Our home-care customers treat people who have lost hand movement after a stroke and need to repeat finger exercises daily.
We want a hand rehabilitation set: a powered glove for the weak left hand, a table console, and a glove for the healthy right hand that leads it.

1. Volume: 20,000 sets a year. Factory cost aim: 70 US dollars a set.
2. Fit hands 186 to 200 mm long and 90 to 105 mm wide.
3. Bend and straighten every finger. Reach at least 50° at the fingers' base and middle joints and 30° at their end joints; at the thumb, 30° and 45°.
4. Joints move at 35°/s with one finger in training. Each finger can be switched in or out.
5. Help the hand to hold a 0.3 kg cup.
6. When a healthy finger opens or closes, the same finger of the weak hand does so too. The healthy hand has no lead to the console.
7. The weak hand carries no more than 220 g, without its line to the console. The whole set weighs at most 1.3 kg without that line.
8. If power fails or is switched off, the fingers go free. The driving force has a limit that doesn't depend on software.
9. The console fits within 220 x 175 x 85 mm with the line unplugged, and has a top that wipes clean.
10. The line reaches at least 0.8 m from console to wrist. A 50 N pull must not tear it out. The user connects and releases it with one hand, with no more than 10 N on the release.
11. Two hours of training on a charge. It charges from our stock 5 V, 2 A adapter, which has a 5.5 x 2.1 mm barrel plug.
12. Indoor use. No electrical parts on the weak hand.

# The design

**What a finger needs**

The cup sets the torque. Shared by five digits, 0.3 kg is 0.6 N each. On the middle finger that acts 103 mm from the base knuckle: 0.06 N m. A cup held only by friction is harder on the thumb. At a friction of 0.4 the thumb must press with 0.3 x 9.81 / (2 x 0.4) = 3.7 N, 54 mm from its base joint: 0.20 N m. So I look for about 0.2 N m at every joint, in both directions.

A rigid linkage needs its hinges on the knuckles, and those move between a 186 and a 200 mm hand. Cables adapt better, but closing and opening five digits takes ten of them, with five geared motors and a force limit on each. That is hard to fit into 70 dollars. Air suits the job: one pump serves every digit, one relief valve limits every closing force, and the wearer's own knuckles are the only bearings. The transmission is just the area of a bellows and its lever.

Each digit gets a bellows along its back. Pressure lengthens it and curls the finger; vacuum shortens it and pulls the finger straight. I considered a return spring instead of vacuum, but one that opens with 0.2 N m would use up all the closing torque.

The bellows has 19 mm crests and 12 mm roots. The first folds of the middle and ring fingers lie about 24 mm apart, which leaves some 5 mm between crests and little room to grow. On the mean diameter of 15.5 mm, 97 kPa gives 0.097 x 189 = 18 N. The stretch strip beneath takes the reaction, 12 mm below the bellows' axis, so the closing torque is about 0.21 N m. I expect about 0.18 at full curl, where the stretched folds pull back. At -55 kPa the pull is 10 N and the bones take the reaction, about 22 mm below: 0.2 N m once the folds' stiffness is taken off.

The folds must also reach. The worst is the little finger's middle joint: 60° at 22 mm is 23 mm over eight folds, so each opens from 2.8 to 5.7 mm. The wall of one fold, followed over its crest, measures about 8.5 mm.

**Keeping the bellows on the hand**

The bellows are blown in plasticised PVC with a 0.5 mm wall. At 120 kPa the hoop stress is 0.12 x 19 / (2 x 0.5) = 2.3 MPa. There is one length to each joint, solvent-welded into the next with a 6 mm lap. Five straight patterns serve twelve of the fourteen places. The index finger's first two lengths are blown curved, at 46° and 58°, in the posture of a pinch.

A curved bellows under pressure tries to lift off the finger. At 15 N, with the line turning 35° at a holder, the lift is 2 x 15 x sin 17.5° = 9 N. Twenty-three PA6 holders therefore stand astride the necks and snap onto feet that are tacked to the cloth. One holder and one foot fit every place, so two moulds make 460,000 of each a year.

The strips are neoprene faced with stretch jersey, 2 mm thick. The back of a curled finger grows by 180° x 10.8 mm = 34 mm, and the strip has to follow. Strips, the 3 mm back panel, the thumb wing and the straps are die-cut flat and sewn. Under each fingertip the sleeve carries a grip face, a patch of rubber-faced cloth 15 x 12 mm and 1 mm thick: on plain cloth, at a friction of 0.4, the thumb would have no torque to spare for the cup. The wrist closes with hook and loop, since the user has one good hand. ABS root blocks bring the air in behind the knuckles, and ABS caps take the blind tails.

**Where the valves go**

Valves on the hand would shorten the response, but the five-gang bank weighs 85 g. Added to a glove that I estimate at 190 g, it breaks the 220 g limit, and it would bring wires to the hand. So the valves stay in the console and five 4 x 2.5 mm tubes run side by side to the wrist, where a screwed guide pinches them and takes their pull.

One diaphragm pump of 6 l/min gives both pressure and vacuum. Four 13 g valves connect its ports to the rail or to the room, which is lighter than a second 150 g pump. All nine valves are normally open, so a loss of power vents every finger; a shut finger valve holds its pose. The pump can reach 130 kPa, so a comparator on the pressure sensor stops it at 97 kPa and a relief valve opens at 120. Neither needs software. On vacuum the pump itself goes no lower than -60 kPa.

Curling the middle finger takes about 49 ml of free air, half a second at the pump's free flow. A 70° stroke at 35°/s allows two seconds. A pump that stalls at 130 kPa keeps about a quarter of its flow at 97, and even at that rate the 49 ml take 1.9 seconds.

The tubes end in a plug with five nozzles at 7 mm pitch. Each nozzle carries a 3 x 1.5 O-ring in a groove 3.2 mm across at its root, inside a 5.6 mm port: 20% squeeze before stretch. At 120 kPa the air pushes the plug out with 5 x 24.6 x 0.12 = 15 N, so friction alone won't do. A sprung acetal hook drops in behind the plug's front wall, and its tooth leans so that a pull draws it in. The user pushes the plug home and presses one tab to free it. A microswitch tells the controller that the plug is in.

**The console and the leading hand**

The case is a moulded ABS tub with an upper shell, both with 2.2 mm walls and 1° draft. Pump, valve bank and battery sit on the tub's floor: the pump in a rubber sleeve on four posts, the bank and pack under clamp plates with foam pads. The four single valves snap between sprung arms, which saves screws. A 2 mm polycarbonate panel covers the top without a gap for keys; five springs carry the touch fields up to it. The display and power boards hang under the upper shell.

Pump, six held coils and the 5 V rail take 3.4 + 1.9 + 1.9 = 7.2 W. Two 18650 cells hold 7.4 x 2.6 = 19.2 Wh, which is 2.7 hours.

For the healthy hand I choose a bought knitted glove with a reed switch and a magnet on each digit, and a small radio box on the back. Flex sensors would give a continuous angle, but the brief asks only for open or close, and a reed needs no amplifier or calibration. The magnet stands 2.2 mm ahead of the probe on a straight finger and parts from it as the finger bends.

**Assembly and service**

The cloth is sewn first, with the feet and caps on it and the grip faces on the sleeves. Each bellows is bonded to its root block and leak-tested before it is laid on; then the holders snap over it. In the console the tub is filled first. The upper shell comes as a finished group, and the tubes and leads between the halves have loops, so that it lifts off for service with everything connected. Four screws from below close the case.

**Check against the brief**

1. Cost: not costed; parts, labour and moulds for 20,000 sets a year must be added up against the 70 dollars before release. The single pump, the reeds, the shared holders and the absence of joint sensors serve it.
2. Fit: to be tested on hands at both ends of the range.
3. Ranges: the layout allows 60° or more at the fingers' base and middle joints, 35° at their ends, and 35° and 55° at the thumb. Whether a stiff hand gets there is to be tested.
4. Speed: to be tested; the air supply suffices to close one finger, in 1.9 of the two seconds at worst. Opening works near the pump's limit of -60 kPa, where little flow is left; its time has to be worked out from the pump's curve before release. All five need over 0.2 l, more than two seconds even at free flow, so they move more slowly together. Separate switching: met by a valve to each finger; choosing the fingers with the five keys is left to the software.
5. Cup: to be tested. With the weight shared there is ample torque. In a pure friction grip on plain cloth the thumb would need 0.20 N m and has 0.18 to 0.21, so it would have no margin. A slipping cup can scald, so the sleeves have rubber grip faces on the palm side: at a friction of 0.6 the thumb needs only 0.3 x 9.81 / (2 x 0.6) x 0.054 = 0.13 N m. That friction has to be measured before release, also on a wet cup. The faces add a little cost, and between them 1 to 2 g, which is less than the rounding of my 190 g.
6. Mirroring: met for fingers that move the same way, missed for those that move opposite ways at once. Each finger follows open and close, with no partial bend, but fingers that move opposite ways take turns, because one rail carries either pressure or vacuum. The buyer must say before release whether turns will do; if not, the console needs a second rail, five more valves and a longer case, for which the brief leaves 23 mm, at the expense of cost, mass and running time. The radio leaves no lead. The reeds' switching angle is to be tested.
7. Mass: 190 g on the hand and 1.13 kg in all, with 20 g for the charging lead of point 11, are estimates, to be weighed.
8. Free fingers without power: met, since all nine valves open without current and vent every finger; only the spring of the folds and stretch strips is left, about 0.04 N m on a straightened index and up to 0.2 N m, toward straight, on a fully curled finger. Force limit: met in principle; the relief valve's overshoot is to be tested.
9. Console: met, 197 x 154 x 73 mm over the hook's tab, with a closed top panel.
10. Reach: met, over 0.94 m. The 50 N pull is to be tested, chiefly at the tubes' bonds. I estimate 3 to 5 N on the release with the air off. With it on, up to 15 N also bear on the hook's tooth; that release force is still to be worked out, and if it passes 10 N the tab needs a longer lever. Both, and plugging in with one hand against about 6 N of seal friction, are also to be tested.
11. Run time: met by calculation, 2.7 hours with a new pack and 2.1 with one that has faded to 80%, and 150 mAh / 20 mA = 7.5 hours in the leading glove. Adapter: met. The leading glove's cell charges through a USB port of its own, which the barrel plug doesn't fit, so a short lead from a 5.5 x 2.1 mm socket to that port comes in the box, at a small cost. The port takes the adapter's 5 V, and even a charge in one hour draws only 150 mAh / 1 h = 0.15 A of its 2 A. The one adapter charges both in turn.
12. No electrical parts on the weak hand: met.

The model doesn't have the second rail of point 6 or the charging lead of point 11.

I accept some weak spots. The joints of one digit share their pressure and can't be set apart. The lengths of bellows meet in nine welds that could leak. How long welds and folds last under daily exercise stays open until a cycling test, and polyurethane, which stands flexing better than PVC, is the first remedy if they fail it; a thicker wall would strain the folds more. The curved index lengths need two more moulds, cost about a fifth of that finger's opening torque and leave it slightly curled when vented; straight lengths would fit there too, and are the first change if the cost is over. There is no separate emergency button, only the power switch.

design.py (build123d, millimetres) builds the pieces and their assembly, and ends with product, the parts list, where each made piece names the folder of its shop programs. Part 1 of 3:

FILE: design.py
"""Pneumatic hand rehabilitation set: powered glove, console and sensor glove."""
import math
from bisect import bisect
from functools import cache
from itertools import accumulate

from build123d import *


# ---------------------------------------------------------------- sizes: powered glove
# The glove's frame: X toward the little finger, Y out of the back of the hand, Z along the fingers.
GLOVE = Pos(258, 152, 336) * Rot(Z=-43) * Rot(X=5)
PANEL_T, STRIP_T, SLEEVE_T, STRAP_T, BINDING_T = 3, 2, 1.5, 2, 1
BACK_Y = 26  # outer face of the back panel
BACK = Location(Plane((0, BACK_Y, 0), (0, 0, 1), (0, 1, 0)))  # the back panel's flat: x along the hand, y across it
ULNAR = [(17, 70, 7), (14, 100, 21)]  # round the wrist: flat run, bend angle, inside radius
RADIAL = [(12, 97, 17), (10.4, 93, 17)]  # the cuff ends parallel to the flap, a hook patch under it
CUFF_H, CUFF_LAP, BINDING_W, FLAP_L, FLAP_R, STRAP_W = 34, 20, 5, 56, 16, 21
# Hook tape under the flap: a patch that takes the thumb wing's tongue, and a strap that goes on round the cuff.
PATCH, PATCH_T, HOOK_STRAP = [(34, 82, 2), (58, 82, 2), (45, 116, 2), (34, 116, 2)], 2, (7, 32)

FOLD, FOLD_D, ROOT_D, BELLOWS_T = 2.8, 19, 12, 0.5  # pitch, crest, root and wall of the bellows
CREST_R, ROOT_R = 1, 0.35
NECK_D = ROOT_D + 2 * BELLOWS_T + 0.1  # a neck takes the tail of the length behind it, with room for the solvent
AIR_Z = 11  # the bellows' axis over the strip
HOLDER_L, HOLDER_W, HOLDER_H, HOLDER_CHAMFER, HOLDER_T = 6, 17, 19.6, 4.5, 1.25
FOOT_L, FOOT_T, LEDGE_Z, LEDGE = 9.4, 1.2, 1.6, 0.55  # a holder snaps over the ledges of its foot
STITCH_D, STITCH_PITCH, TAB_L = 1.4, 5, 8  # holes for bar tacks in feet and tabs
FOREARM, ARM_CUT = 70, 290
ROOT_L, CAP_L, TIP_L = 14, 15, 13
SPIGOT_D, SPIGOT_L, SHANK_L, SPIGOT_Z, AIR_D = 3.3, 6, 3.4, 7.5, 1.5  # takes a 4 x 2.5 tube
STRIP_W, HEEL_L, HEEL_W, HEEL_T = 19, 10, 13, 2  # the strip starts under the root block, whose heel steps down onto the panel
SEAM_W, THREAD_D = 0.8, 1  # the strip stands out round the sleeve, and takes the thread
GRIP_CUT, GRIP_T = (-20, -5, -6, 6), 1  # the grip face under each fingertip, in the sleeve's frame: it lies clear of the last joint's crease
CREASE_L = 14  # the strip that goes round a bent joint, measured on the straight digit
THUMB_SEAM, THUMB_YAW = -30, 62  # where the thumb wing leaves the back panel, and how steeply
LAP_R, LAP_END = 3, 6  # its seam allowance turns in under the panel
THUMB_CREASES = [(60, -80, -90, 84, 5), (60, -92, -90, 84, 5), (60, -126.4, -90, -40, 15)]  # round the ball of the thumb: x, y, heading, angle, radius

# Each digit: where its root block stands (across, along, turn); for each joint the folds on either side of it, its bend as worn
# and its range from straight; its sleeve's length, and width and depth at mouth and tip.
# Thumb, middle, ring and little finger run straight from their root blocks, as their bellows are blown
DIGITS = {
    "Thumb": ((-25, 56, -50), {"base": (5, 0, (-20, 35)), "tip": (4, 0, (0, 55))}, (44, 34, 25, 25, 20)),
    "Index": ((-45, 70, -13), {"base": (6, 46, (0, 70)), "middle": (5, 58, (0, 70)), "tip": (4, 0, (0, 40))}, (57, 24, 22, 21, 16)),
    "Middle": ((-21, 86, -13), {"base": (6, 0, (0, 70)), "middle": (5, 0, (0, 70)), "tip": (5, 0, (0, 40))}, (63, 28, 21, 22, 17)),
    "Ring": ((-2.5, 81, 7), {"base": (6, 0, (0, 70)), "middle": (5, 0, (0, 70)), "tip": (5, 0, (0, 40))}, (63, 28, 21, 22, 17)),
    "Little": ((14, 66, 21), {"base": (6, 0, (0, 65)), "middle": (4, 0, (0, 60)), "tip": (4, 0, (0, 35))}, (53, 25, 20, 20, 16)),
}

RIBBON_X, TUBE_D, TUBE_Z, TUBE_SQUEEZE = -3, 4, 8, 0.6  # the hose over the back panel: five 4 x 2.5 tubes side by side
GUIDE = [(14, -22, 5), (54, -27, 5), (54, 16, 8), (14, 16, 5)]  # the tube guide's corners, along and across the hand
GUIDE_T, GUIDE_TOP, GUIDE_SCREWS = 1.5, 13.6, [(18.5, RIBBON_X - 14.3), (18.5, RIBBON_X + 14.3), (49.5, -17.5)]

# ---------------------------------------------------------------- sizes: console
CONSOLE_L, CONSOLE_W, CORNER_R, BOW_R = 197, 148, 32, 630  # at the tub's rim; the long sides are bowed
DRAFT, WALL, RIB = 1, 2.2, 1.4
SLOPE = math.tan(math.radians(DRAFT))
BASE_Z, RIM_Z, TOP_Z, BASE_R, RIM_R = 2, 65.5, 73, 6, 0.6
FLOOR_Z = BASE_Z + WALL
SCOOP_Z = 28  # the tub's rim at its lowest
SCOOP_ARCS, SCOOP_R = [(131, 20.5), (21, 75)], 12  # radius and the slope that each arc reaches; the shoulder's radius
TRIM_H, TRIM_INSET, TRIM_R, TRIM_LIP, TRIM_LIP_X = 2, 0.7, 1.2, 4, 76
SHELL_INSET, SKIRT, BEZEL_W, PANEL_Z, GLASS_T = 3.9, 5, 3.4, 69.5, 2  # the upper shell's inset at the rim, and how far it reaches into the tub
DECK_Z = PANEL_Z - WALL
CASE_SCREWS, WELL_Z = [(x, y) for x in (-77, 77) for y in (-51, 51)], 52
BOSS_D, PILOT_D, PILOT_L, CLEAR_D = 6, 2.2, 8.4, 3.3  # for 2.9 mm tapping screws
SMALL_BOSS_D, SMALL_PILOT_D, SMALL_CLEAR_D = 4.8, 1.7, 2.5  # for 2.2 mm tapping screws
FOOT_D, FOOT_H, FEET = 10, 3, [(x, y) for x in (-63, 63) for y in (-54, 54)]  # beside the screws' wells
JACK_Z, JACK_SINK, ROCKER_X, ROCKER_Z = 55.5, 1.6, -46, 58
OUTLETS, OUTLET_W, OUTLET_H = [39, 43, 47, 51], 2, 13  # warm air leaves by these slots, high in the wall on the user's side

KEYS, KEY_D, KEY_WIRE = [(27 * k, 34) for k in range(-2, 3)], 9, 0.4  # mode, start, power, less, more
DIGIT_PAIRS, PAIR_W, PAIR_H = [(x, 0) for x in (-42, -14, 14)], 25.6, 19.6  # minutes, grip and stretch
LAMPS = [(x, -18) for x in (-42, -28, -14, 0, 14)] + [(x, y) for x in (36, 49) for y in (-18, -6, 6)]  # five fingers, five modes and the battery
MASK, MASK_H, DISPLAY_H, LAMP_W = (-56.5, 56.5, -24.5, 12.5), 8.8, 9, 9
PCB_T = 1.6
CONTROL, CONTROL_SCREWS = (-68, 68, -33, 42), [(x, y) for x in (-63, 0, 63) for y in (-28.7, 20)]
CONTROL_Z = PANEL_Z - DISPLAY_H - PCB_T
POWER, POWER_SCREWS, POWER_Z = (39, 89, -43, 25), [(x, y) for x in (44, 84) for y in (-38, 20)], 49  # parts downward

# The air circuit and the battery on the tub's floor
BARB_D, BARB_L, LINK_GAP, TEE_ARM = 3, 6, 0.5, 10
PUMP_X, PUMP_Y, PUMP_Z, PUMP_D, PUMP_L, MOTOR_D, MOTOR_L, PUMP_PORT = -10, -40, 26, 36, 38, 32, 42, 7
MUFF_T, MUFF_L, MUFF_EAR, MUFF_GRIP = 3, 36, 23.5, 1
COLLAR_D, COLLAR_H = 4.6, 2.5  # the washers clamp on these, and squeeze the sleeve's ears by a sixth
MUFF_X = PUMP_X + MOTOR_L / 2
PUMP_SCREWS = [(MUFF_X + x, PUMP_Y + y) for x in (-11, 11) for y in (-MUFF_EAR, MUFF_EAR)]
VALVE_L, VALVE_W, VALVE_H = 20, 13, 15
AIR_LEVEL = FLOOR_Z + VALVE_H / 2
PRESSURE_Y, VACUUM_Y, ROW_X = -4, 55, -11.5  # each row: a direction valve, a tee to the pump, and a valve to the room
VALVE_STEP = TEE_ARM + LINK_GAP + BARB_L + VALVE_L / 2
VALVES = [(ROW_X + side * VALVE_STEP, y) for y in (PRESSURE_Y, VACUUM_Y) for side in (-1, 1)]
BANK_L, BANK_PITCH, RAIL_Y, RAIL_W, COIL_L = 72, 14, 19, 12, 20
COIL_Y = RAIL_Y + (RAIL_W + COIL_L) / 2
PACK_X, PACK_W, PACK_L, CELL_D = 66, 37.4, 68, 18.8  # two 18650 cells in shrink sleeve
CLAMP_SPAN, CLAMP_W, CLAMP_T, PAD_T, PAD_SQUEEZE = 82, 14, 2, 4, 1.3
CLAMPS = [Pos(0, COIL_Y, FLOOR_Z + VALVE_H + PAD_T - PAD_SQUEEZE), Pos(PACK_X, 0, FLOOR_Z + CELL_D + PAD_T - PAD_SQUEEZE) * Rot(Z=90)]

# The glove's socket, on the user's side: y points out of the wall.
# Its ports take 3 x 1.5 O-rings, squeezed 17% once they are stretched on. They are soft nitrile, 50 Shore A, and greased with silicone: the five slide at about 6 N.
SOCKET_Z, PORT_PITCH, PORT_D, PORT_L, NOZZLE_D = 47, 7, 5.6, 6.5, 3.2
PORTS = [PORT_PITCH * k for k in range(-2, 3)]
NOSE_W, NOSE_H, NOSE_L, NOSE_T, PLAY = 46, 11, 12, 1.5, 0.2
COVER_W, COVER_LOW, COVER_HIGH, COVER_T = 68, -10, 20, 3.3
SOCKET_SCREWS = [(side * x, z) for x, z in ((29.6, 0), (11.5, 12.5)) for side in (-1, 1)]  # the inner pair takes the hook's pull
SHOULDER_L, GROOVE_W, BEAD_L, LAND_D, LATCH_PLAY = 2, 2.1, 1.5, PORT_D - 0.2, 0.25
HOOK_W, HOOK_PIVOT, HOOK_PIN, HOOK_TURN, HOOK_ROOF, SPRING_Y = 8, (-1.7, 8.9), 3, 14, 17.2, -9.5
MICRO_X, MICRO, MICRO_TRAVEL = 20.6, (5.3, 6.5, 13.3), 1.7  # the size of a D2HW, which changes over 0.8 into its stroke of 2.1
BOOT_L, BOOT_T = 28, 1.7

# ---------------------------------------------------------------- sizes: sensor glove
# Its frame: X toward the thumb, Y out of the back of the hand, Z along the fingers.
SENSOR = Pos(-242, 255, 342) * Rot(Y=19) * Rot(Z=33)
KNIT_T, RIBS, RIB_DEPTH, KNIT_CUFF = 1.4, 40, 0.35, (32, 24, 32)  # the cuff's half width, half depth and height
KNIT_PALM = [(26, -30, 30, -22, 22, 2), (45, -33, 32, -24, 21, 2.2), (62, -37, 31, -22, 19.3, 2.5), (85, -45, 28, -16, 19.3, 2.8), (102, -48, 26, -12, 19, 2.8), (128, -40, 21, -7, 17, 2.6)]
# Each finger: its middle line (x, y, z, radius), the way its back faces, and how far along it the switch stands.
KNIT_FINGERS = {
    "Thumb": ([(5, -2, 44, 16), (22, -25, 72, 21), (29, -53, 94, 16), (31, -81, 112, 9)], (0.3, 0.6, 0.9), 57),
    "Index": ([(11, 6, 94, 11), (16, -5, 119, 13), (17, -32, 130.5, 12.5), (18, -62, 127, 10), (19, -85, 126, 8)], (0, 0.3, 1), 48),
    "Middle": ([(-3, 4, 96, 11), (-1, 4, 121, 13), (-2, 0, 156, 12.5), (-3, -4, 184, 10), (-6, -7, 201, 8)], (-0.15, 1, 0), 49),
    "Ring": ([(-16, 4, 96, 11), (-24, 5, 119, 13), (-38, 5, 144, 13), (-51, 5, 161, 11), (-62, 5, 173, 8.5)], (-0.15, 1, -0.07), 33),
    "Little": ([(-30, 3, 80, 10), (-45, 3, 100, 12), (-62, 2, 116, 11), (-82, 3, 131, 8.5)], (-0.05, 1, -0.1), 29),
}
REED_L, REED_W, REED_H, PROBE_D, PROBE_L, PROBE_Z = 14, 11, 12.5, 4.8, 12, 8.3
POST_L, POST_W, POST_H, POST_GAP = 7.4, 9, 12.8, 1.3
SENSOR_TAB = 4.6  # each tab has two holes for a bar tack, and those under the probe lie clear of it
# On every digit the magnet faces the probe's tip across the same gap when the finger is straight. It then gives 3.9 mT along the reed,
# which shuts at 2 and opens at 1.2; a bend of 30 degrees leaves 0.8.
MAGNET_STEP = REED_L / 2 + PROBE_L + POST_GAP + POST_L / 2
GLASS_D, GLASS_L, LEAD_D, LEAD_AHEAD, LEAD_BEHIND, LEAD_DROP = 2.2, 14, 0.5, 1.5, 4, 1.45  # the reed switch: its far lead is bent back under the glass
MAGNET_D, MAGNET_L = 5, 3
BOX = SENSOR * Location(Plane((-8, 19, 76), (-1, 0, 0), (0, 1, 0)))  # x toward the little finger, y along the fingers
BOX_L, BOX_W, BOX_H, BOX_R, BOX_T, BOX_SEAM = 48, 33, 14, 7, 2.3, 6
RADIO_Z, RADIO_T, BOX_SCREWS, BOX_SEAT = 6.2, 1, [(17, -8), (-17, 8)], 8.3
BOX_LIP, TONGUE_L, TONGUE_W = 1.25, 1.2, 12  # the lip's inset; the board's tongues carry its port and switch out to the wall
STITCHES = [(x, y + step) for x, y in ((17.5, 7), (-17.5, -7), (17.5, -0.5), (-17.5, 0.5)) for step in (-1.7, 1.7)]  # sewing holes in the box's floor
LEAD_GAP = 2.1  # the lid's skin comes down behind the leads' plug to this height over the board, and keeps it in
KNOB_PROUD = 1.4  # the on-off switch's knob stands out of the box
USB_Y, SLIDE_Y, LAMP_AT, LIPO, LIPO_Y = 2.5, -3, (8, -11), (25, 20, 4), -3

# ---------------------------------------------------------------- lofted bodies
def section(x, y0, y1, z0, z1, n, mid, slope, side):
    """The outline across X at x: y0 to y1 wide at height mid, z0 to z1 high. n: 2 an ellipse, 3 full, 6 nearly square; (above, below) if they differ. Both halves lean in from mid by slope, the draft."""
    y, half, edges = (y0 + y1) / 2, (y1 - y0) / 2, []
    for high, power in zip((z1 - mid, z0 - mid), n if isinstance(n, tuple) else (n, n)):
        if abs(high) < 1e-6:
            edges.append(Edge.make_line((x, y1, mid), (x, y0, mid)))
            continue
        lean = min(slope * abs(high), 0.6 * half)
        turns = [k * math.pi / 400 for k in range(401)]
        rise = [abs(math.sin(t)) ** (2 / power) if 0 < k < 400 else 0 for k, t in enumerate(turns)]
        fine = [Vector(x, y + (half - lean * r) * math.copysign(abs(math.cos(t)) ** (2 / power), math.cos(t)), mid + high * r) for t, r in zip(turns, rise)]
        run = [0, *accumulate((b - a).length for a, b in zip(fine, fine[1:]))]
        spots = [(bisect(run, s := run[-1] * k / 12) - 1, s) for k in range(1, 12)]
        points = [fine[0], *(fine[i] + (fine[i + 1] - fine[i]) * ((s - run[i]) / (run[i + 1] - run[i])) for i, s in spots), fine[-1]]
        ways = [Vector(0, -lean, way * high).normalized() * (run[-1] / 12) for way in (1, -1)]
        edges.append(Edge.make_spline(points, ways, parameters=list(range(13)), scale=False))
    return Wire([edges[side < 0], Edge.make_line((x, y0, mid), (x, y1, mid))] if side else edges)


def rounded(s, depth, how):
    """Rows that close the end s over depth: a "dome", a barrel about "y" or "z" (which narrows at its tip, for draft), or "flat" with an edge of that radius."""
    x, y0, y1, z0, z1, n, mid = s
    y, out = (y0 + y1) / 2, []
    for f in (0.12, 0.2, 0.3, 0.4, 0.5, 0.6, 0.7, 0.8, 0.87, 0.93, 0.97, 0.99, 1):
        fy, fz = {"dome": (f, f), "y": (1, f), "z": (f, 1 - (1 - f) ** 4 * 1.3), "flat": (1, 1)}[how]
        edge = abs(depth) * (1 - f) * (how == "flat")
        out.append((x + depth * (1 - math.sqrt(1 - f * f)), y + (y0 - y) * fy + edge, y + (y1 - y) * fy - edge, mid + (z0 - mid) * fz + edge, mid + (z1 - mid) * fz - edge, n, mid))
    return out


def even(rows):
    """Rows at even steps, on curves that pass through the given ones and never overshoot them: a loft through uneven sections bulges."""
    flat = [(*r[:5], *(r[5] if isinstance(r[5], tuple) else (r[5], r[5])), r[6]) for r in rows]
    steps = [math.hypot(b[0] - a[0], max(abs(v - u) for u, v in zip(a[1:5], b[1:5]))) for a, b in zip(flat, flat[1:])]
    rates = [[(v - u) / h for u, v in zip(a, b)] for a, b, h in zip(flat, flat[1:], steps)]
    slopes = [rates[0], *([2 * p * q / (p + q) if p * q > 0 else 0 for p, q in zip(a, b)] for a, b in zip(rates, rates[1:])), rates[-1]]
    out, count = [], min(max(round(sum(steps) / 15), 20), 40)
    for i in range(count):
        s, k = i * sum(steps) / (count - 1), 0
        while k < len(steps) - 1 and s > steps[k]:
            s, k = s - steps[k], k + 1
        t, h = s / steps[k], steps[k]
        r = [(1 + 2 * t) * (1 - t) ** 2 * a + t * (1 - t) ** 2 * h * p + t * t * (3 - 2 * t) * b + t * t * (t - 1) * h * q for a, b, p, q in zip(flat[k], flat[k + 1], slopes[k], slopes[k + 1])]
        out.append((*r[:5], (r[5], r[6]), r[7]))
    return out


def laid(rows, wall, start, end, past):
    rows = [(*r[:5], r[5] if len(r) > 5 else 2.5, r[6] if len(r) > 6 else (r[3] + r[4]) / 2) for r in rows]
    if wall:
        slope = lambda k, i: (rows[min(k + 1, len(rows) - 1)][i] - rows[max(k - 1, 0)][i]) / (rows[min(k + 1, len(rows) - 1)][0] - rows[max(k - 1, 0)][0])
        rows = [(r[0], *(r[i] + wall * math.hypot(1, slope(k, i)) * (1 if i % 2 else -1) for i in range(1, 5)), *r[5:]) for k, r in enumerate(rows)]
    for way, how in ((1, start), (-1, end)):
        first, rest = (rows[0], rows[1:]) if way > 0 else (rows[-1], rows[-2::-1])
        first = (first[0] + way * (wall if how else -past * bool(wall)), *first[1:])
        rows = ((rounded(first, way * max(how[0] - wall, 1), how[1]) if how else [first]) + rest)[::way]
    return even(rows)


def body(rows, wall=0.0, start=None, end=None, side=0, past=1.0, draft=1.5, at=Plane.XY):
    """A smooth solid along X through rows (x, y0, y1, z0, z1, n, mid); n and mid may be left off; mid = z0 (a flat bottom) is for solid bodies with square or dome ends only.
    start, end: (depth, "dome", "y", "z" or "flat") closes that end inside the first or last x, round or with an edge radius, and the next row lies further in than depth; None cuts it square and leaves it open.
    With wall: the room inside, which runs past an open end. side: 1 or -1 gives only what lies above or below mid; a room then reaches 1 past it, so that a half shell is the one less the other. at: where X, Y and Z lie."""
    rows = [(*r[:6], r[6] - side * bool(wall)) for r in laid(rows, wall, start, end, past)]
    near = [(rows[max(k - 1, 0)], rows[min(k + 1, len(rows) - 1)]) for k in range(len(rows))]
    steep = [min(math.hypot(1, max(abs(b[1] - a[1]), abs(b[2] - a[2])) / (b[0] - a[0])), 4) for a, b in near]
    return Solid.make_loft([at * section(*r, math.tan(math.radians(draft)) * s, side) for r, s in zip(rows, steep)])


# ---------------------------------------------------------------- cloth: cut flat, then laid round creases
def rounded_outline(corners):
    """A flat face through corners (x, y) or (x, y, radius)."""
    points, edges, ends = [Vector(c[0], c[1]) for c in corners], [], []
    for k, corner in enumerate(corners):
        p, r = points[k], corner[2] if len(corner) > 2 else 0
        a, b = (points[k - 1] - p).normalized(), (points[(k + 1) % len(points)] - p).normalized()
        half = math.radians(a.get_angle(b)) / 2
        reach = r / math.tan(half)
        ends.append((p + a * reach, p + b * reach))
        if reach > 0.01:
            edges.append(Edge.make_three_point_arc(p + a * reach, p + (a + b).normalized() * (r / math.sin(half) - r), p + b * reach))
    edges += [Edge.make_line(a[1], b[0]) for a, b in zip(ends, ends[1:] + ends[:1]) if (a[1] - b[0]).length > 1e-6]
    face = Face(Wire(edges))
    return face if face.normal_at().Z > 0 else -face


def allowance(crease, t):
    """The cloth that a crease (x, y, heading, angle, inside radius) takes; a positive angle goes round the hand."""
    return math.radians(abs(crease[3])) * (crease[4] + t / 2)


def crease_line(crease):
    return Pos(crease[0], crease[1]) * Rot(Z=crease[2])


def in_crease(crease, t, part):
    """Where the cloth's cross-section lies, that part of the way through a crease."""
    centre = -(t + crease[4]) if crease[3] > 0 else crease[4]
    return crease_line(crease) * Pos(-allowance(crease, t) / 2, 0, centre) * Rot(Y=crease[3] * part) * Pos(0, 0, -centre)


def past(creases, t):
    """Where the flat lies after these creases."""
    place = Location()
    for crease in creases:
        place = place * in_crease(crease, t, 1) * Pos(-allowance(crease, t) / 2, 0) * crease_line(crease).inverse()
    return place


def window(x0, x1, y0=-400, y1=400):
    return rounded_outline([(x0, y0), (x1, y0), (x1, y1), (x0, y1)])


def cloth(flat, creases, t):
    """The flat face, t thick below z = 0, laid round its creases."""
    creases, solids, rest = [c for c in creases if c[3]], [], flat
    for k, crease in enumerate(creases):
        line, half, place = crease_line(crease), allowance(crease, t) / 2, past(creases[:k], t)
        solids += [place * Solid.extrude(f, (0, 0, -t)) for f in (rest & line * window(-400, -half)).faces()]
        local, steps, rows = line.inverse() * rest, max(8, round(abs(crease[3]) / 10)), []
        for i in range(steps + 1):
            x = half * (2 * i / steps - 1)
            spans = sorted(sorted(v.Y for v in e.vertices()) for e in (local & Edge.make_line((x, -400), (x, 400))).edges())
            rows.append([place * in_crease(crease, t, i / steps) * Wire.make_polygon([(0, a, 0), (0, b, 0), (0, b, -t), (0, a, -t)]) for a, b in spans])
        solids += [Solid.make_loft(list(band)) for band in zip(*rows)]
        rest = rest & line * window(half, 400)
    solids += [past(creases, t) * Solid.extrude(f, (0, 0, -t)) for f in rest.faces()]
    return solids[0].fuse(*solids[1:], glue=True, tol=1e-4).solid() if creases else solids[0]


def round_wrist(runs, side, t, lift=0):
    """The creases of a layer that goes round one side of the wrist, its underside lifted off the panel's; and where each starts and ends."""
    creases, marks, y = [], [], 0
    for run, angle, radius in runs:
        taken = math.radians(angle) * (radius + lift + t / 2)
        creases.append((0, side * (y + run + taken / 2), side * 90, angle, radius + lift))
        marks += [side * (y + run), side * (y + run + taken)]
        y += run + taken
    return creases, marks


# ---------------------------------------------------------------- the digits' layout
THUMB_FLAT = Pos(THUMB_SEAM, BACK_Y) * Rot(Z=THUMB_YAW) * Pos(0, -BACK_Y) * BACK
YAW = math.radians(THUMB_YAW)
THUMB_LAP = (57, YAW * (LAP_R + PANEL_T / 2) / 2 - PANEL_T / math.sin(YAW) - (LAP_R + PANEL_T) * math.tan(YAW / 2), 90, THUMB_YAW, LAP_R)


class Digit:
    """One digit, from its root block: x along it, z out of its back. Places along it are counted on the straight digit."""

    def __init__(self, name):
        (across, along, turn), self.joints, (sleeve_l, *self.sleeve) = DIGITS[name]
        self.place = GLOVE * (THUMB_FLAT if name == "Thumb" else BACK) * Pos(along, across, STRIP_T) * Rot(Z=turn)
        self.reach = {j: row[0] * FOLD + HOLDER_L for j, row in self.joints.items()}  # from a joint to the middle of the next holder
        ends = list(accumulate((2 * r for r in self.reach.values()), initial=ROOT_L - HOLDER_L / 2))
        self.stations = {j: s + self.reach[j] for j, s in zip(self.joints, ends)}
        self.tip = ends[-1] - HOLDER_L / 2 + TIP_L
        self.mouth = self.tip - sleeve_l

    def bone(self, s):
        """How far the middle of the wearer's digit lies under the top of the strip."""
        return STRIP_T + (self.depth(s) - SLEEVE_T) / 2

    def arch(self, joint):
        """The radius of the strip's top over a bent joint."""
        return self.bone(self.stations[joint]) + CREASE_L / 2 / math.tan(math.radians(self.joints[joint][1] / 2))

    def at(self, s):
        """The place at s on top of the strip, as the glove is worn."""
        place, reached = Location(), 0
        for joint, (_, bend, _) in self.joints.items():
            start = self.stations[joint] - CREASE_L / 2
            if bend and s > start:
                part = min((s - start) / CREASE_L, 1)
                place *= Pos(start - reached, 0, -self.arch(joint)) * Rot(Y=bend * part) * Pos(0, 0, self.arch(joint))
                reached = start + part * CREASE_L
        return place * Pos(s - reached, 0)

    def knuckle(self, joint):
        """The middle of the wearer's joint; y is its axis."""
        station = self.stations[joint]
        return self.at(station - CREASE_L / 2) * Pos(CREASE_L / 2, 0, -self.bone(station))

    def holder(self, joint, side):
        """The holder over a joint (side 0), or the one behind (-1) or ahead of it (1)."""
        return self.at(self.stations[joint] + side * self.reach[joint])

    def span(self, joint):
        """Where the strip over a joint starts and ends."""
        middle, reach = self.stations[joint], self.reach[joint]
        return 0.2 if joint == "base" else middle - reach, self.tip + SEAM_W if joint == "tip" else middle + reach

    def air(self, joint):
        """The axis of the bellows over a joint, seen from the holder behind it: straight in the holders, and curved between them."""
        home = self.holder(joint, -1).inverse()
        necks = [home * self.holder(joint, side) * Edge.make_line((-HOLDER_L / 2, 0, AIR_Z), (HOLDER_L / 2, 0, AIR_Z)) for side in (-1, 0, 1)]
        folds = [Edge.make_spline([a @ 1, b @ 0], [a % 1, b % 0]) for a, b in zip(necks, necks[1:])]
        return Wire([necks[0], folds[0], necks[1], folds[1], necks[2]])

    def sleeve_place(self):
        """The sleeve's frame: under the strip at the fingertip, z toward the palm."""
        return self.at(self.tip) * Pos(0, 0, -STRIP_T) * Rot(X=180)

    def half_width(self, s):
        """Of the sleeve."""
        wide, _, narrow, _ = self.sleeve
        return (wide + (narrow - wide) * min(max((s - self.mouth) / (self.tip - 8 - self.mouth), 0), 1)) / 2

    def depth(self, s):
        return self.sleeve[1] + (self.sleeve[3] - self.sleeve[1]) * min(max(s - self.mouth, 0) / (self.tip - 10 - self.mouth), 1)

    def edge(self, s):
        """Half the strip's width: it widens to take the sleeve."""
        flare = self.mouth - 20
        return STRIP_W / 2 + (self.half_width(s) + SEAM_W - STRIP_W / 2) * min(max((s - flare) / (self.mouth - flare), 0), 1)


digits = {name: Digit(name) for name in DIGITS}


# ---------------------------------------------------------------- common features
UP, DOWN = (Align.CENTER, Align.CENTER, Align.MIN), (Align.CENTER, Align.CENTER, Align.MAX)


def peg(d, z0, z1, draft=0.5):
    """A round pin, d across at z1, that is wider at z0 by its draft."""
    wide = d / 2 + abs(z1 - z0) * math.tan(math.radians(draft))
    return Solid.make_cone(wide, d / 2, abs(z1 - z0), Plane((0, 0, z0), z_dir=(0, 0, z1 - z0)))


def boss(z0, z1, d=BOSS_D, pilot=PILOT_D):
    """A screw boss that stands on z0 and takes its screw at z1, with a lead-in."""
    way, deep = math.copysign(1, z1 - z0), min(abs(z1 - z0), PILOT_L)
    hole = peg(pilot - 2 * deep * math.tan(math.radians(0.5)), z1, z1 - way * deep) + peg(pilot - 0.2, z1, z1 - way * 0.5, 45)
    return peg(d, z0, z1) - hole


def boss_core(z0, z1, more=0.0):
    """The hole that takes the lump out of a tall boss from z0, behind the wall that it stands on."""
    return peg(3.4 + 2 * more, z0, z1 - math.copysign(PILOT_L + 1.5 - more, z1 - z0))


def block(length, width, z0, z1, r=0.0, draft=0.5):
    """A block, length by width at z0, that narrows toward z1 by its draft."""
    less = abs(z1 - z0) * math.tan(math.radians(draft))
    face = lambda i, z: Pos(0, 0, z) * rounded_outline([(x * (length / 2 - i), y * (width / 2 - i), r and r - i) for x, y in ((-1, -1), (1, -1), (1, 1), (-1, 1))])
    return Solid.make_loft([face(0, z0).outer_wire(), face(less, z1).outer_wire()], ruled=True)


def tapered(face, way, length, draft):
    """The face drawn out along way, narrowing by its draft."""
    plane, wire = Plane(face), face.outer_wire()
    end = plane.from_local_coords(plane.to_local_coords(wire).offset_2d(-length * math.tan(math.radians(draft)), Kind.INTERSECTION))
    return Solid.make_loft([wire, Pos(Vector(way) * length) * end], ruled=True)


def plate(bounds, r):
    x0, x1, y0, y1 = bounds
    return rounded_outline([(x0, y0, r), (x1, y0, r), (x1, y1, r), (x0, y1, r)])


def rod(d, start, way, length):
    return Solid.make_cylinder(d / 2, length, Plane(start, z_dir=way))


def spigot(start, way):
    """A barbed spigot for a 4 x 2.5 tube."""
    return Location(Plane(start, z_dir=way)) * (rod(SPIGOT_D, (0, 0, 0), (0, 0, 1), SHANK_L) + peg(SPIGOT_D - 0.3, SHANK_L, SPIGOT_L, 10))


def stitch_holes(x, across=STITCH_PITCH):
    """The places of four holes about x, for two bar tacks."""
    return [(x + a * STITCH_PITCH / 2, b * across / 2) for a in (-1, 1) for b in (-1, 1)]


def tab(x, way, width, lift=0.0, length=TAB_L):
    """A tab that is stitched to the cloth, from the face at x."""
    return tapered(Plane.YZ.offset(x) * window(-width / 2, width / 2, lift, FOOT_T + 0.1), (way, 0, 0), length, 0.5)


# ---------------------------------------------------------------- powered glove: cloth
def wing_corners(marks):
    """The ulnar wing and its flap, over the marks of one layer: the top edge falls from the little finger's knuckle across the palm."""
    back, side, palm = marks[0] - 3, marks[2] - 3, marks[3] + 2
    return [(90, back), (94, side), (68, palm), (38, palm + FLAP_L - 2, FLAP_R), (17, palm + FLAP_L - 2, FLAP_R), (2, palm + 14, 50), (1, palm), (8, side), (8, back)]


def back_panel_flat():
    ulnar, radial = round_wrist(ULNAR, 1, PANEL_T)[1], round_wrist(RADIAL, -1, PANEL_T)[1]
    cuff_end, slit = radial[3] - CUFF_LAP, radial[0] + 3
    cuff = [(8, slit), (-3, cuff_end, 4), (CUFF_H, cuff_end, 4), (CUFF_H, slit, 1.5), (CUFF_H + 4, slit, 1.5), (CUFF_H + 4, -21, 2)]
    knuckles = [(46, -26, 6), (59, -36, 4), (59, -52, 3), (91, -60, 3), (95, -38, 2), (105, -36, 2), (103, 9, 2), (93, 10, 1.5)]
    return rounded_outline([*wing_corners(ulnar), *cuff, *knuckles])


def both_ways(flat, t, lift=0):
    """A layer that goes round both sides of the wrist from the back."""
    cuff = window(-20, CUFF_H + 2, -400, 0)
    return [cloth(flat - cuff, round_wrist(ULNAR, 1, t, lift)[0], t), cloth(flat & cuff, round_wrist(RADIAL, -1, t, lift)[0], t)]


def make_back_panel():
    with BuildPart() as panel:
        add(both_ways(back_panel_flat(), PANEL_T))
    return panel.part


def make_hook_patch():
    """It holds the thumb wing's tongue under the flap."""
    with BuildPart() as patch:
        extrude(rounded_outline(PATCH), PATCH_T, dir=(0, 0, 1))
    return patch.part


def hook_strap_cut():
    """The flat and the creases of the tape that is sewn under the flap and pulled round the cuff. It grips over 16 cm2, and over 11 on a wrist that is 20 larger round."""
    creases, marks = round_wrist(RADIAL, -1, PATCH_T, PANEL_T)
    return plate((*HOOK_STRAP, marks[3] - CUFF_LAP, marks[1] - 1), 4), creases


def make_hook_strap():
    flat, creases = hook_strap_cut()
    with BuildPart() as strap:
        add(cloth(flat, creases[1:], PATCH_T))
    return strap.part


def hook_strap_place():
    return Pos(0, 0, PATCH_T) * past(hook_strap_cut()[1][:1], PATCH_T)


def hook_patch_place():
    return past(round_wrist(ULNAR, 1, PANEL_T)[0], PANEL_T) * Pos(0, 0, -PANEL_T - PATCH_T)


def strap_flat():
    ulnar, radial = round_wrist(ULNAR, 1, STRAP_T, PANEL_T)[1], round_wrist(RADIAL, -1, STRAP_T, PANEL_T)[1]
    back, side, palm, end = ulnar[0] - 2, ulnar[2] - 3, ulnar[3] + 2, radial[1] - 0.5
    low = [(9, end), (9, back - 6), (14, back), (14, side), (8, palm), (9, palm + 14, 40), (22, palm + 47, 7)]
    return rounded_outline([*low, (36, palm + 44, 7), (9 + STRAP_W, palm + 14, 40), (8 + STRAP_W, palm), (14 + STRAP_W, side), (9 + STRAP_W, back), (9 + STRAP_W, end)])


def make_wrist_strap():
    flat, cuff = strap_flat(), window(-20, 60, -400, 0)
    with BuildPart() as strap:
        add(cloth(flat - cuff, round_wrist(ULNAR, 1, STRAP_T, PANEL_T)[0], STRAP_T))
        add(cloth(flat & cuff, round_wrist(RADIAL, -1, STRAP_T, PANEL_T)[0][:1], STRAP_T))
    return strap.part


def binding_flat():
    """The tape along the edge of the wing and round its flap."""
    marks = round_wrist(ULNAR, 1, BINDING_T, PANEL_T)[1]
    wing = rounded_outline(wing_corners(marks))
    return (wing - Face(wing.outer_wire().offset_2d(-BINDING_W, Kind.INTERSECTION))) & window(-20, 120, marks[1] + 2)


def binding_creases():
    return round_wrist(ULNAR, 1, BINDING_T, PANEL_T)[0]


def make_edge_binding():
    with BuildPart() as binding:
        add(cloth(binding_flat(), binding_creases()[1:], BINDING_T))
    return binding.part


def thumb_wing_flat():
    """Its loop-faced tongue ends under the flap, on the hook patch."""
    top = [(66, LAP_END, 2), (66, -20), (72, -36, 6), (72, -72), (75, -86), (72, -100), (65, -120), (57, -168, 4)]
    return rounded_outline([(42, LAP_END, 1.5), *top, (35, -168, 4), (35, -138, 3), (46, -132), (50, -120), (62, -100), (64, -86), (62, -72), (42, -28, 10), (40, -14)])


def make_thumb_wing():
    flat, lap = thumb_wing_flat(), window(0, 100, -13, 10)
    with BuildPart() as wing:
        add(cloth(flat - lap, THUMB_CREASES, PANEL_T))
        add(cloth(flat & lap, [THUMB_LAP], PANEL_T))
    return wing.part


def strip_cut(name, joint):
    """The flat and the crease of the cloth over one joint, from where it starts. Over a bent joint it is cut to the length that it has there"""
    digit = digits[name]
    (first, last), middle, bend = digit.span(joint), digit.stations[joint], digit.joints[joint][1]
    more = bend and math.radians(bend) * (digit.arch(joint) - STRIP_T / 2) - CREASE_L
    rows = [(first, digit.edge(first), 2 * (joint == "base"))]
    rows += [(s, digit.edge(s), 0) for s in (digit.mouth - 20, digit.mouth) if rows[-1][0] + 1 < s < last]
    rows.append((last, digit.edge(last) - 0.3 * (joint == "tip"), (digit.sleeve[2] / 2 - 0.5) * (joint == "tip")))
    rows = [(s - first + more * min(max((s - middle) / CREASE_L + 0.5, 0), 1), y, r) for s, y, r in rows]
    flat = rounded_outline([(x, -y, r) for x, y, r in rows] + rows[::-1])
    return flat, [(middle - first + more / 2, 0, 0, bend, digit.arch(joint) - STRIP_T)] if bend else []


def make_strip(name, joint):
    with BuildPart() as strip:
        add(cloth(*strip_cut(name, joint), STRIP_T))
    return strip.part


def sleeve_rows(name):
    """Sections up to the fingertip; the second lies at the mouth."""
    digit = digits[name]
    nose = digit.tip - digit.sleeve[2] / 2 - 1
    stations = (*(digit.mouth + (nose - digit.mouth) * k / 6 for k in range(-1, 7)), digit.tip)
    return [(s - digit.tip, -digit.half_width(s), digit.half_width(s), -6, digit.depth(s), 2.4, 0) for s in stations]


def sleeve_body(name, wall=0.0, side=1):
    return body(sleeve_rows(name), wall, end=(digits[name].sleeve[2] / 2 - 1, "dome"), side=side, draft=0)


def make_sleeve(name):
    with BuildPart() as sleeve:
        add(sleeve_body(name))
        add(sleeve_body(name, SLEEVE_T), mode=Mode.SUBTRACT)
        split(bisect_by=Plane.YZ.offset(sleeve_rows(name)[1][0]))
    return sleeve.part


def make_grip_face(name):
    """Rubber-faced cloth, sewn on the palm side of the sleeve. A wall below zero gives the form that lies round the sleeve."""
    with BuildPart() as face:
        add(Solid.extrude(Pos(0, 0, 1) * plate(GRIP_CUT, 3), (0, 0, 40)) & sleeve_body(name, -GRIP_T))
        add(sleeve_body(name), mode=Mode.SUBTRACT)
    return face.part


# ---------------------------------------------------------------- powered glove: air
def wound(wheels, less=0.0):
    """The edges of a line that winds over (radius > 0) and under (radius < 0) these circles (x, y, radius), set down by less."""
    runs = []
    for (ax, ay, ar), (bx, by, br) in zip(wheels, wheels[1:]):
        turn = math.atan2(by - ay, bx - ax) + math.asin((br - ar) / math.hypot(bx - ax, by - ay))
        up = Vector(-math.sin(turn), math.cos(turn))
        runs.append(Edge.make_line(Vector(ax, ay) + up * (ar - less), Vector(bx, by) + up * (br - less)))
    return runs[:1] + [edge for a, b in zip(runs, runs[1:]) for edge in (Edge.make_tangent_arc(a @ 1, a % 1, b @ 0), b)]


def bellows_side(name, joint, wall, more):
    """The outline of one length of bellows along its axis: a neck, folds, a neck, folds and a tail, which is blind at the fingertip."""
    count, end = digits[name].joints[joint][0], digits[name].air(joint).length
    pitch = (end - 3 * HOLDER_L) / (2 * count)
    root = lambda x, d: (x, d / 2 + ROOT_R, -ROOT_R)
    folds = lambda x: [root(x + k * pitch / 2, ROOT_D) if k % 2 == 0 else (x + k * pitch / 2, FOLD_D / 2 - CREST_R, CREST_R) for k in range(1, 2 * count)]
    middle = [root((end + side * HOLDER_L) / 2, NECK_D) for side in (-1, 1)]
    tail = [(end - 1.5, y, 1.5) for y in (ROOT_D / 2 - 1.5, 0)] if joint == "tip" else [root(end + more[1], ROOT_D)]
    return wound([root(-more[0], NECK_D), root(HOLDER_L, NECK_D), *folds(HOLDER_L), *middle, *folds(middle[1][0]), root(end - HOLDER_L, ROOT_D), *tail], wall)


def bellows_body(name, joint, wall=0.0, more=(0, 0)):
    """One length of bellows as a solid: its outside or (with wall) the air in it; more lengthens its neck and its tail."""
    side, axis = bellows_side(name, joint, wall, more), digits[name].air(joint)

    def placed(x):
        """Where the outline lies that has its place x on the axis."""
        part = min(max(x / axis.length, 0), 1)
        return Location(Plane(axis @ part, axis % part, (axis % part).cross(Vector(0, 1, 0)))) * Pos(-part * axis.length, 0)

    first, last = side[0] @ 0, side[-1] @ 1
    if not digits[name].joints[joint][1]:
        back = Wire.make_polygon([last, *[(last.X, 0)] * (joint != "tip"), (first.X, 0), first], close=False)
        return placed(0) * Solid.revolve(Face(Wire(side + back.edges())), 360, Axis.X)
    # Round a bend the crests and roots keep their shape, and the flanks between them give.
    ring = lambda point, x: placed(x) * Edge.make_circle(point.Y, Plane.YZ.offset(point.X))
    arcs = side[1::2]
    rings = [ring(first, 0), *(ring(arc @ end, arc.arc_center.X) for arc in arcs for end in (0, 1)), ring(last, last.X)]
    faces = [placed(arc.arc_center.X) * Face.revolve(arc, 360, Axis.X) for arc in arcs] + [Face.make_surface_from_curves(a, b) for a, b in zip(rings[::2], rings[1::2])]
    return Solid(Shell(faces + [Face(Wire([rings[k]])) for k in (0, -1)])).fix()


def make_bellows(name, joint):
    with BuildPart() as bellows:
        add(bellows_body(name, joint))
        add(bellows_body(name, joint, BELLOWS_T, (1, 1)), mode=Mode.SUBTRACT)
    return bellows.part


def holder_section(inset=0.0):
    """A holder seen along the finger: a block with bevelled shoulders."""
    w, h, c, r = HOLDER_W / 2 - inset, HOLDER_H - inset, HOLDER_CHAMFER - 0.6 * inset, 2 - inset
    return rounded_outline([(-w, inset), (w, inset), (w, h - c, r), (w - c, h, r), (c - w, h, r), (-w, h - c, r)])


ALONG = Rot(Y=90)  # turns z along the finger
LEG_Y = HOLDER_W / 2 - HOLDER_T  # the inside of a holder's legs
BARB_Y = LEG_Y - 0.1 - LEDGE


def make_holder():
    """It stands astride a neck, between two folds, and carries no air."""
    saddle = NECK_D / 2 + 0.1
    half = [(LEG_Y, 0), (BARB_Y, LEDGE_Z - 0.5), (BARB_Y, LEDGE_Z - 0.1), (LEG_Y, LEDGE_Z - 0.1), (LEG_Y, AIR_Z - 2), (saddle, AIR_Z)]
    with BuildPart() as holder:
        with BuildSketch(Plane.YZ):
            add(holder_section())
            add(rounded_outline(half + [(-y, z) for y, z in half[::-1]]), mode=Mode.SUBTRACT)
            with Locations((0, AIR_Z)):
                Circle(saddle, mode=Mode.SUBTRACT)
        extrude(amount=HOLDER_L / 2 - 0.1, both=True)
    return holder.part


def make_holder_foot():
    """It is tacked to the flat strip before anything stands over it."""
    waist = BARB_Y - 0.15
    with BuildPart() as foot:
        with BuildSketch():
            RectangleRounded(FOOT_L, HOLDER_W, 0.6)
            with Locations((0, waist + 2), (0, -waist - 2)):  # the holder's legs stand in these
                Rectangle(HOLDER_L, 4, mode=Mode.SUBTRACT)
            with Locations(*stitch_holes(0)):
                Circle(STITCH_D / 2, mode=Mode.SUBTRACT)
        extrude(amount=FOOT_T)
        lug = [(waist - 1.3, FOOT_T), (waist, FOOT_T), (waist, LEDGE_Z), (BARB_Y + LEDGE, LEDGE_Z), (BARB_Y + LEDGE, LEDGE_Z + 0.4), (waist - 0.1, 3), (waist - 1.1, 3)]
        for side in (-1, 1):
            extrude(Plane.YZ * rounded_outline([(side * y, z) for y, z in lug]), HOLDER_L / 2 - 0.2, both=True)
    return foot.part


BACK_T = 1.5  # the root block's back wall
HEEL_HOLES, CAP_HOLES = stitch_holes(-HEEL_L / 2, 8), stitch_holes(-TAB_L / 2 - 0.3)


def make_root_block():
    """The first neck is solvent-bonded over its spigot, and its heel is tacked to the panel."""
    with BuildPart() as root:
        add(tapered(Plane.YZ * holder_section(), (1, 0, 0), ROOT_L, 0.5))
        add(tapered(Plane.YZ.offset(ROOT_L) * holder_section(HOLDER_T), (-1, 0, 0), ROOT_L - BACK_T, 0.5), mode=Mode.SUBTRACT)
        with Locations(Pos(0, 0, AIR_Z) * ALONG):
            add(peg(ROOT_D - 0.06, BACK_T, ROOT_L))
            add(peg(ROOT_D - 2.6, ROOT_L, BACK_T), mode=Mode.SUBTRACT)
        heel = [Plane.YZ.offset(x) * window(-w / 2, w / 2, lift - STRIP_T, top) for x, w, lift, top in ((0, HOLDER_W, 0, BACK_T), (-HEEL_L, HEEL_W, 0.09, HEEL_T - STRIP_T))]
        add([Solid.make_loft([face.outer_wire() for face in heel]), spigot((0, 0, SPIGOT_Z), (-1, 0, 0))])
        add(Pos(0, 0, SPIGOT_Z) * ALONG * peg(AIR_D - 0.1, BACK_T, -SPIGOT_L), mode=Mode.SUBTRACT)
        with Locations(*HEEL_HOLES):
            Cylinder(STITCH_D / 2, 2 * STRIP_T, mode=Mode.SUBTRACT)
    return root.part


def coring(mouth, floor, narrower=0.0):
    """The slot that takes the lump out from under the cap's bore."""
    less = 0.01 * abs(floor - mouth)
    slot = lambda w, i: rounded_outline([(-w, 1.4 + i, 0.6), (w, 1.4 + i, 0.6), (w, 4.9 - i, 0.4), (4.3, 4.9 - i, 0.4), (1.8, 3.6 - i, 2), (-1.8, 3.6 - i, 2), (-4.3, 4.9 - i, 0.4), (-w, 4.9 - i, 0.4)])
    wide = HOLDER_W / 2 - 1.4
    return Solid.make_loft([(Plane.YZ.offset(x) * face).outer_wire() for x, face in ((mouth, slot(wide, 0)), (floor, slot(wide - less - narrower, less)))], ruled=True)


def make_tip_cap():
    """The bellows' blind tail is bonded into it; it carries no air."""
    nose = [(0, 1), (3, 0.993), (6, 0.975), (9, 0.92), (11.5, 0.83), (13.3, 0.71), (14.5, 0.56), (CAP_L, 0.4)]  # along it, and the size of its section there
    with BuildPart() as cap:
        add(Solid.make_loft([Plane.YZ.offset(x) * Pos(0, 1.5 * (1 - f) * x / CAP_L) * holder_section().outer_wire().scale(f, about=(0, 0.6, 0)) for x, f in nose]))
        add(tab(0, -1, 10))
        add([Pos(0, 0, AIR_Z) * ALONG * peg(ROOT_D + 0.06, 0, HOLDER_L), coring(0, 11.3, 1.6)], mode=Mode.SUBTRACT)
        add(Solid.make_loft([Wire.make_circle(r, Plane.YZ.offset(x).shift_origin((x, 0, z))) for x, r, z in ((HOLDER_L, 5.7, AIR_Z - 0.2), (9, 5.3, 10.5), (CAP_L - 2.2, 3.2, 8.5))], ruled=True), mode=Mode.SUBTRACT)
        with Locations(*CAP_HOLES):
            Cylinder(STITCH_D / 2, 2 * FOOT_T, align=UP, mode=Mode.SUBTRACT)
    return cap.part


GUIDE_DECK, GUIDE_SEAT = STRAP_T + GUIDE_T, 9.5


def make_guide_base():
    """It is stitched on over the strap. Its rib and the cover's pinch the hose and take its pull."""
    with BuildPart() as base:
        extrude(Pos(0, 0, STRAP_T) * rounded_outline(GUIDE), GUIDE_T)
        with Locations((38, RIBBON_X), (50, RIBBON_X)):
            add(block(1.6, 28, STRAP_T, 0))
        with Locations(*GUIDE_SCREWS):
            add(boss(GUIDE_DECK, GUIDE_SEAT, SMALL_BOSS_D, SMALL_PILOT_D))
        with Locations((GUIDE_SCREWS[0][0], RIBBON_X)):
            add(block(RIB, 5 * TUBE_D + 5, GUIDE_DECK, TUBE_Z - (TUBE_D - TUBE_SQUEEZE) / 2))
    return base.part


def guide_form(inset, top):
    solid = tapered(Pos(0, 0, GUIDE_DECK) * Face(rounded_outline(GUIDE).outer_wire().offset_2d(-inset)) if inset else Pos(0, 0, GUIDE_DECK) * rounded_outline(GUIDE), (0, 0, 1), top - GUIDE_DECK, 2)
    return solid.fillet(2.5 - inset, solid.edges().group_by(Axis.Z)[-1])


def guide_ways():
    """Where the hose comes in, and where the tubes fan out to the digits."""
    top = TUBE_Z + TUBE_D / 2
    return [Pos(GUIDE[0][0], RIBBON_X) * block(5, 5 * TUBE_D + 0.8, GUIDE_DECK, top + 0.1, draft=2), Pos(47, -16) * block(36, 50, GUIDE_DECK, top + 1.6, draft=2),
            Pos(54, 14) * block(20, 14, GUIDE_DECK, top + 1.6, draft=2)]


def make_guide_cover():
    with BuildPart() as cover:
        add(guide_form(0, GUIDE_TOP))
        add(guide_form(GUIDE_T, GUIDE_TOP - GUIDE_T), mode=Mode.SUBTRACT)
        add(guide_ways(), mode=Mode.SUBTRACT)
        with Locations(*GUIDE_SCREWS):
            add(peg(7.2, GUIDE_TOP - 1.2, GUIDE_SEAT))
            add([peg(4.7, GUIDE_TOP, GUIDE_SEAT + GUIDE_T), rod(SMALL_CLEAR_D, (0, 0, 0), (0, 0, 1), GUIDE_TOP)], mode=Mode.SUBTRACT)
        with Locations((GUIDE_SCREWS[0][0], RIBBON_X)):
            add(block(RIB, 5 * TUBE_D + 3, GUIDE_TOP - GUIDE_T, TUBE_Z + (TUBE_D - TUBE_SQUEEZE) / 2))
    return cover.part


# ---------------------------------------------------------------- the wearer's left hand
def capsule(a, b, ra, rb):
    """A round-ended taper from a to b."""
    a, b = Vector(a), Vector(b)
    length = (b - a).length
    sin = (ra - rb) / length
    cos = math.sqrt(1 - sin * sin)
    p, q = Vector(ra * sin, ra * cos), Vector(length + rb * sin, rb * cos)
    side = Wire([Edge.make_three_point_arc((-ra, 0), (-ra * 0.6, ra * 0.8), p), Edge.make_line(p, q),
                 Edge.make_three_point_arc(q, (length + rb * 0.8, rb * 0.6), (length + rb, 0)), Edge.make_line((length + rb, 0), (-ra, 0))])
    return Plane(a, z_dir=b - a) * (Rot(Y=-90) * Solid.revolve(Face(side), 360, Axis.X))

def make_phalanx(name, joint):
    """From the middle of its joint to that of the next, or to the end of the sleeve."""
    digit = digits[name]
    ball = lambda s, bend=0: digit.bone(s) - STRIP_T - 0.3 - CREASE_L / 2 * math.tan(math.radians(bend / 4))
    balls = [(digit.knuckle(j).position, ball(s, digit.joints[j][1]) - PANEL_T * (j == "base" and name != "Index")) for j, s in digit.stations.items()]
    end = digit.tip - 11
    balls.append(((digit.at(end) * Pos(0, 0, -digit.bone(end))).position, ball(end) - 0.5))
    (a, ra), (b, rb) = balls[list(digit.joints).index(joint):][:2]
    with BuildPart() as phalanx:
        add(capsule(a, b, ra, rb))
    return phalanx.part


PALM = [(-FOREARM, -31, 30, -23, 24, 2.2), (0, -28, 29, -18, 22, 2.3), (32, -28, 29, -18, 22.7, 2.4), (58, -28, 29, -18.5, 20.5, 2.6), (82, -44, 28, -14, 22, 3), (98, -54, 30, -7, 22.7, 3.2), (131, -49, 26, -3, 21, 3)]


def make_palm():
    with BuildPart() as palm:
        add(body(PALM, end=(16, "dome"), draft=0, at=Plane((0, 0, 0), (0, 0, 1), (0, 1, 0))))
        add([capsule((-17, -3, 60), end, 16, r) for end, r in (((-43, -22, 76), 8), ((-53, -34, 70), 5.5))])  # the ball of the thumb
        split(bisect_by=Plane(GLOVE.inverse() * Pos(0, 0, ARM_CUT)))
    return palm.part


# ---------------------------------------------------------------- console: case
def plan(inset, z=0):
    """The console seen from above, set in from the tub's rim."""
    cx = CONSOLE_L / 2 - CORNER_R
    cy = CONSOLE_W / 2 - BOW_R + math.sqrt((BOW_R - CORNER_R) ** 2 - cx ** 2)
    r, lean = CORNER_R - inset, math.asin(cx / (BOW_R - CORNER_R))
    corner = lambda sx, sy, a: (sx * (cx + r * math.sin(a)), sy * (cy + r * math.cos(a)), z)
    edges = [Edge.make_three_point_arc(*(corner(sx, sy, a) for a in (lean, math.pi / 4, math.pi / 2))) for sx in (-1, 1) for sy in (-1, 1)]
    edges += [Edge.make_three_point_arc(corner(-1, s, lean), (0, s * (CONSOLE_W / 2 - inset), z), corner(1, s, lean)) for s in (-1, 1)]
    edges += [Edge.make_line(corner(s, -1, math.pi / 2), corner(s, 1, math.pi / 2)) for s in (-1, 1)]
    return Face(Wire(edges))


def tub_block(inset, low, high=TOP_Z):
    """The tub's form, which narrows downward."""
    return tapered(plan(inset - (high - RIM_Z) * SLOPE, high), (0, 0, -1), high - low, DRAFT)


def shell_block(inset, high=TOP_Z, low=10):
    """The upper shell's form, which narrows upward."""
    return tapered(plan(SHELL_INSET + inset - (RIM_Z - low) * SLOPE, low), (0, 0, 1), high - low, DRAFT)


def over_rim(lift=0):
    """All that lies above the tub's rim and its scoops, raised by lift."""
    heading = lambda a: Vector(math.cos(math.radians(a)), math.sin(math.radians(a)))
    at, slope, half = Vector(0, SCOOP_Z + lift), 0, []
    for radius, reached in SCOOP_ARCS:
        centre = at + heading(slope + 90) * (radius - lift)
        half.append([at, *(centre + heading(a - 90) * (radius - lift) for a in ((slope + reached) / 2, reached))])
        at, slope = half[-1][-1], reached
    flank = (RIM_Z + lift - at.Y - (SCOOP_R + lift) * (1 - heading(slope).X)) / heading(slope).Y
    half.append([at, at := at + heading(slope) * flank])
    centre = at + heading(slope - 90) * (SCOOP_R + lift)
    half.append([at, *(centre + heading(a + 90) * (SCOOP_R + lift) for a in (slope / 2, 0))])
    half += [[half[-1][-1], far := Vector(CONSOLE_L, RIM_Z + lift)], [far, Vector(CONSOLE_L, 2 * TOP_Z)]]
    flip = lambda p: Vector(-p.X, p.Y)
    runs = [[flip(half[0][2]), half[0][0], half[0][2]], *half[1:], *([flip(p) for p in run] for run in half[1:]), [half[-1][1], flip(half[-1][1])]]
    side = Face(Wire([Edge.make_three_point_arc(*run) if len(run) == 3 else Edge.make_line(*run) for run in runs]))
    return Solid.extrude(Plane.XZ.offset(CONSOLE_W) * side, (0, 2 * CONSOLE_W, 0))


def on_wall(x, z, side):
    """A place on the upper shell's near (-1) or far (1) wall, y pointing out."""
    radius = BOW_R - SHELL_INSET + (RIM_Z - z) * SLOPE
    return Rot(Z=90 - 90 * side) * Pos(0, CONSOLE_W / 2 - BOW_R, z) * Rot(Z=-side * math.degrees(math.asin(x / radius))) * Pos(0, radius) * Rot(X=DRAFT)


OUTWARD = Rot(X=-90)  # turns z out of a wall
SOCKET, JACK, ROCKER = on_wall(0, SOCKET_Z, 1), on_wall(0, JACK_Z, -1) * OUTWARD, on_wall(ROCKER_X, ROCKER_Z, 1) * OUTWARD


def tub_body(inset):
    solid = tub_block(inset, BASE_Z + inset)
    foot = solid.edges().group_by(Axis.Z)[0]
    return solid.chamfer(0.6 * (BASE_R - inset), None, foot) if inset else solid.fillet(BASE_R, foot)


CATCH = (VALVE_W / 2 + PLAY, FLOOR_Z + VALVE_H + LATCH_PLAY)


def valve_catch():
    """A springy arm beside a valve, whose barb reaches over it."""
    y, top = CATCH
    section = lambda z, y0, y1, half: Pos(0, 0, z) * window(-half, half, y0, y1).outer_wire()
    arm = Solid.make_loft([section(FLOOR_Z, y + 0.2, y + 0.2 + RIB + 0.1, 3.7), section(top, y, y + RIB, 3.5)], ruled=True)
    return arm + Solid.make_loft([section(top, y - 0.8, y + RIB, 3.5), section(top + 0.6, y - 0.78, y + RIB - 0.02, 3.49), section(top + 2.4, y + 0.4, y + RIB - 0.06, 3.45)], ruled=True)


def catch_window():
    """The hole in the floor under that barb; it also lets the room's air in."""
    y, top = CATCH
    run = 0.2 * top / (top - FLOOR_Z)
    return Solid.make_loft([Pos(0, 0, z) * window(-3.5 - k, 3.5 + k, y - 2.2 - k, y + k).outer_wire() for z, k in ((0, run), (top, 0))], ruled=True)


CATCHES = [Pos(x, y) * Rot(Z=turn) for x, y in VALVES for turn in (0, 180)]
TUB_BOSSES = [(x, y, PUMP_Z - MUFF_T / 2) for x, y in PUMP_SCREWS] + [tuple((clamp * Pos(side * CLAMP_SPAN / 2, 0)).position) for clamp in CLAMPS for side in (-1, 1)]
VENTS = [(x, PUMP_Y) for x in range(-44, -15, 5)]


def fence(x, y, length, width, ends=True, high=4):
    """Short ribs that locate a unit on the floor."""
    rib = block(RIB, 8, FLOOR_Z, FLOOR_Z + high, draft=1)
    reach = [(length if turn % 180 == 0 else width) / 2 + RIB / 2 + LATCH_PLAY for turn in (0, 90, 180, 270)]
    return [Pos(x, y) * Rot(Z=90 * k) * Pos(reach[k], 0) * rib for k in ((0, 2) if ends is None else range(4))]


def make_tub():
    with BuildPart() as tub:
        add(tub_body(0))
        add([tub_body(WALL), over_rim()], mode=Mode.SUBTRACT)
        rim, inner = over_rim(), tub_block(WALL / 2, 10)
        fillet([e for e in tub.edges() if rim.distance_to(e @ 0.5) < 1e-3 and not any(inner.is_inside(e @ t) for t in (0.1, 0.9))], RIM_R)
        with Locations(*CASE_SCREWS):
            add(peg(9.6, FLOOR_Z, WELL_Z))
            add(peg(12.6, FLOOR_Z, FLOOR_Z + 1, 45))
            add([peg(6.2, 0, WELL_Z - 2), rod(CLEAR_D, (0, 0, 0), (0, 0, 1), WELL_Z)], mode=Mode.SUBTRACT)
        with Locations(*FEET):
            add(peg(FOOT_D + 0.4, 0, FOOT_H, 2), mode=Mode.SUBTRACT)
        add([Pos(x, y) * boss(FLOOR_Z, z, BOSS_D + ((x, y) in PUMP_SCREWS)) for x, y, z in TUB_BOSSES])
        with Locations(*((x, y, PUMP_Z - MUFF_T / 2) for x, y in PUMP_SCREWS)):
            add(peg(COLLAR_D, 0, COLLAR_H) - peg(3.1, COLLAR_H, 0))
        add([Pos(x, y) * boss_core(0, z) for x, y, z in TUB_BOSSES], mode=Mode.SUBTRACT)
        add(fence(PACK_X, 0, PACK_W, PACK_L, high=10) + fence(0, RAIL_Y + COIL_L / 2, BANK_L, RAIL_W + COIL_L)[1::2] + fence(0, RAIL_Y, BANK_L, 0, None))
        add([rib for x, y in VALVES for rib in fence(x, y, VALVE_L, 0, None)])
        add([place * valve_catch() for place in CATCHES])
        add([place * catch_window() for place in CATCHES], mode=Mode.SUBTRACT)
        with BuildSketch():
            with Locations(*VENTS):
                SlotOverall(24, 2, rotation=90)
        extrude(amount=FLOOR_Z, mode=Mode.SUBTRACT)
    return tub.part
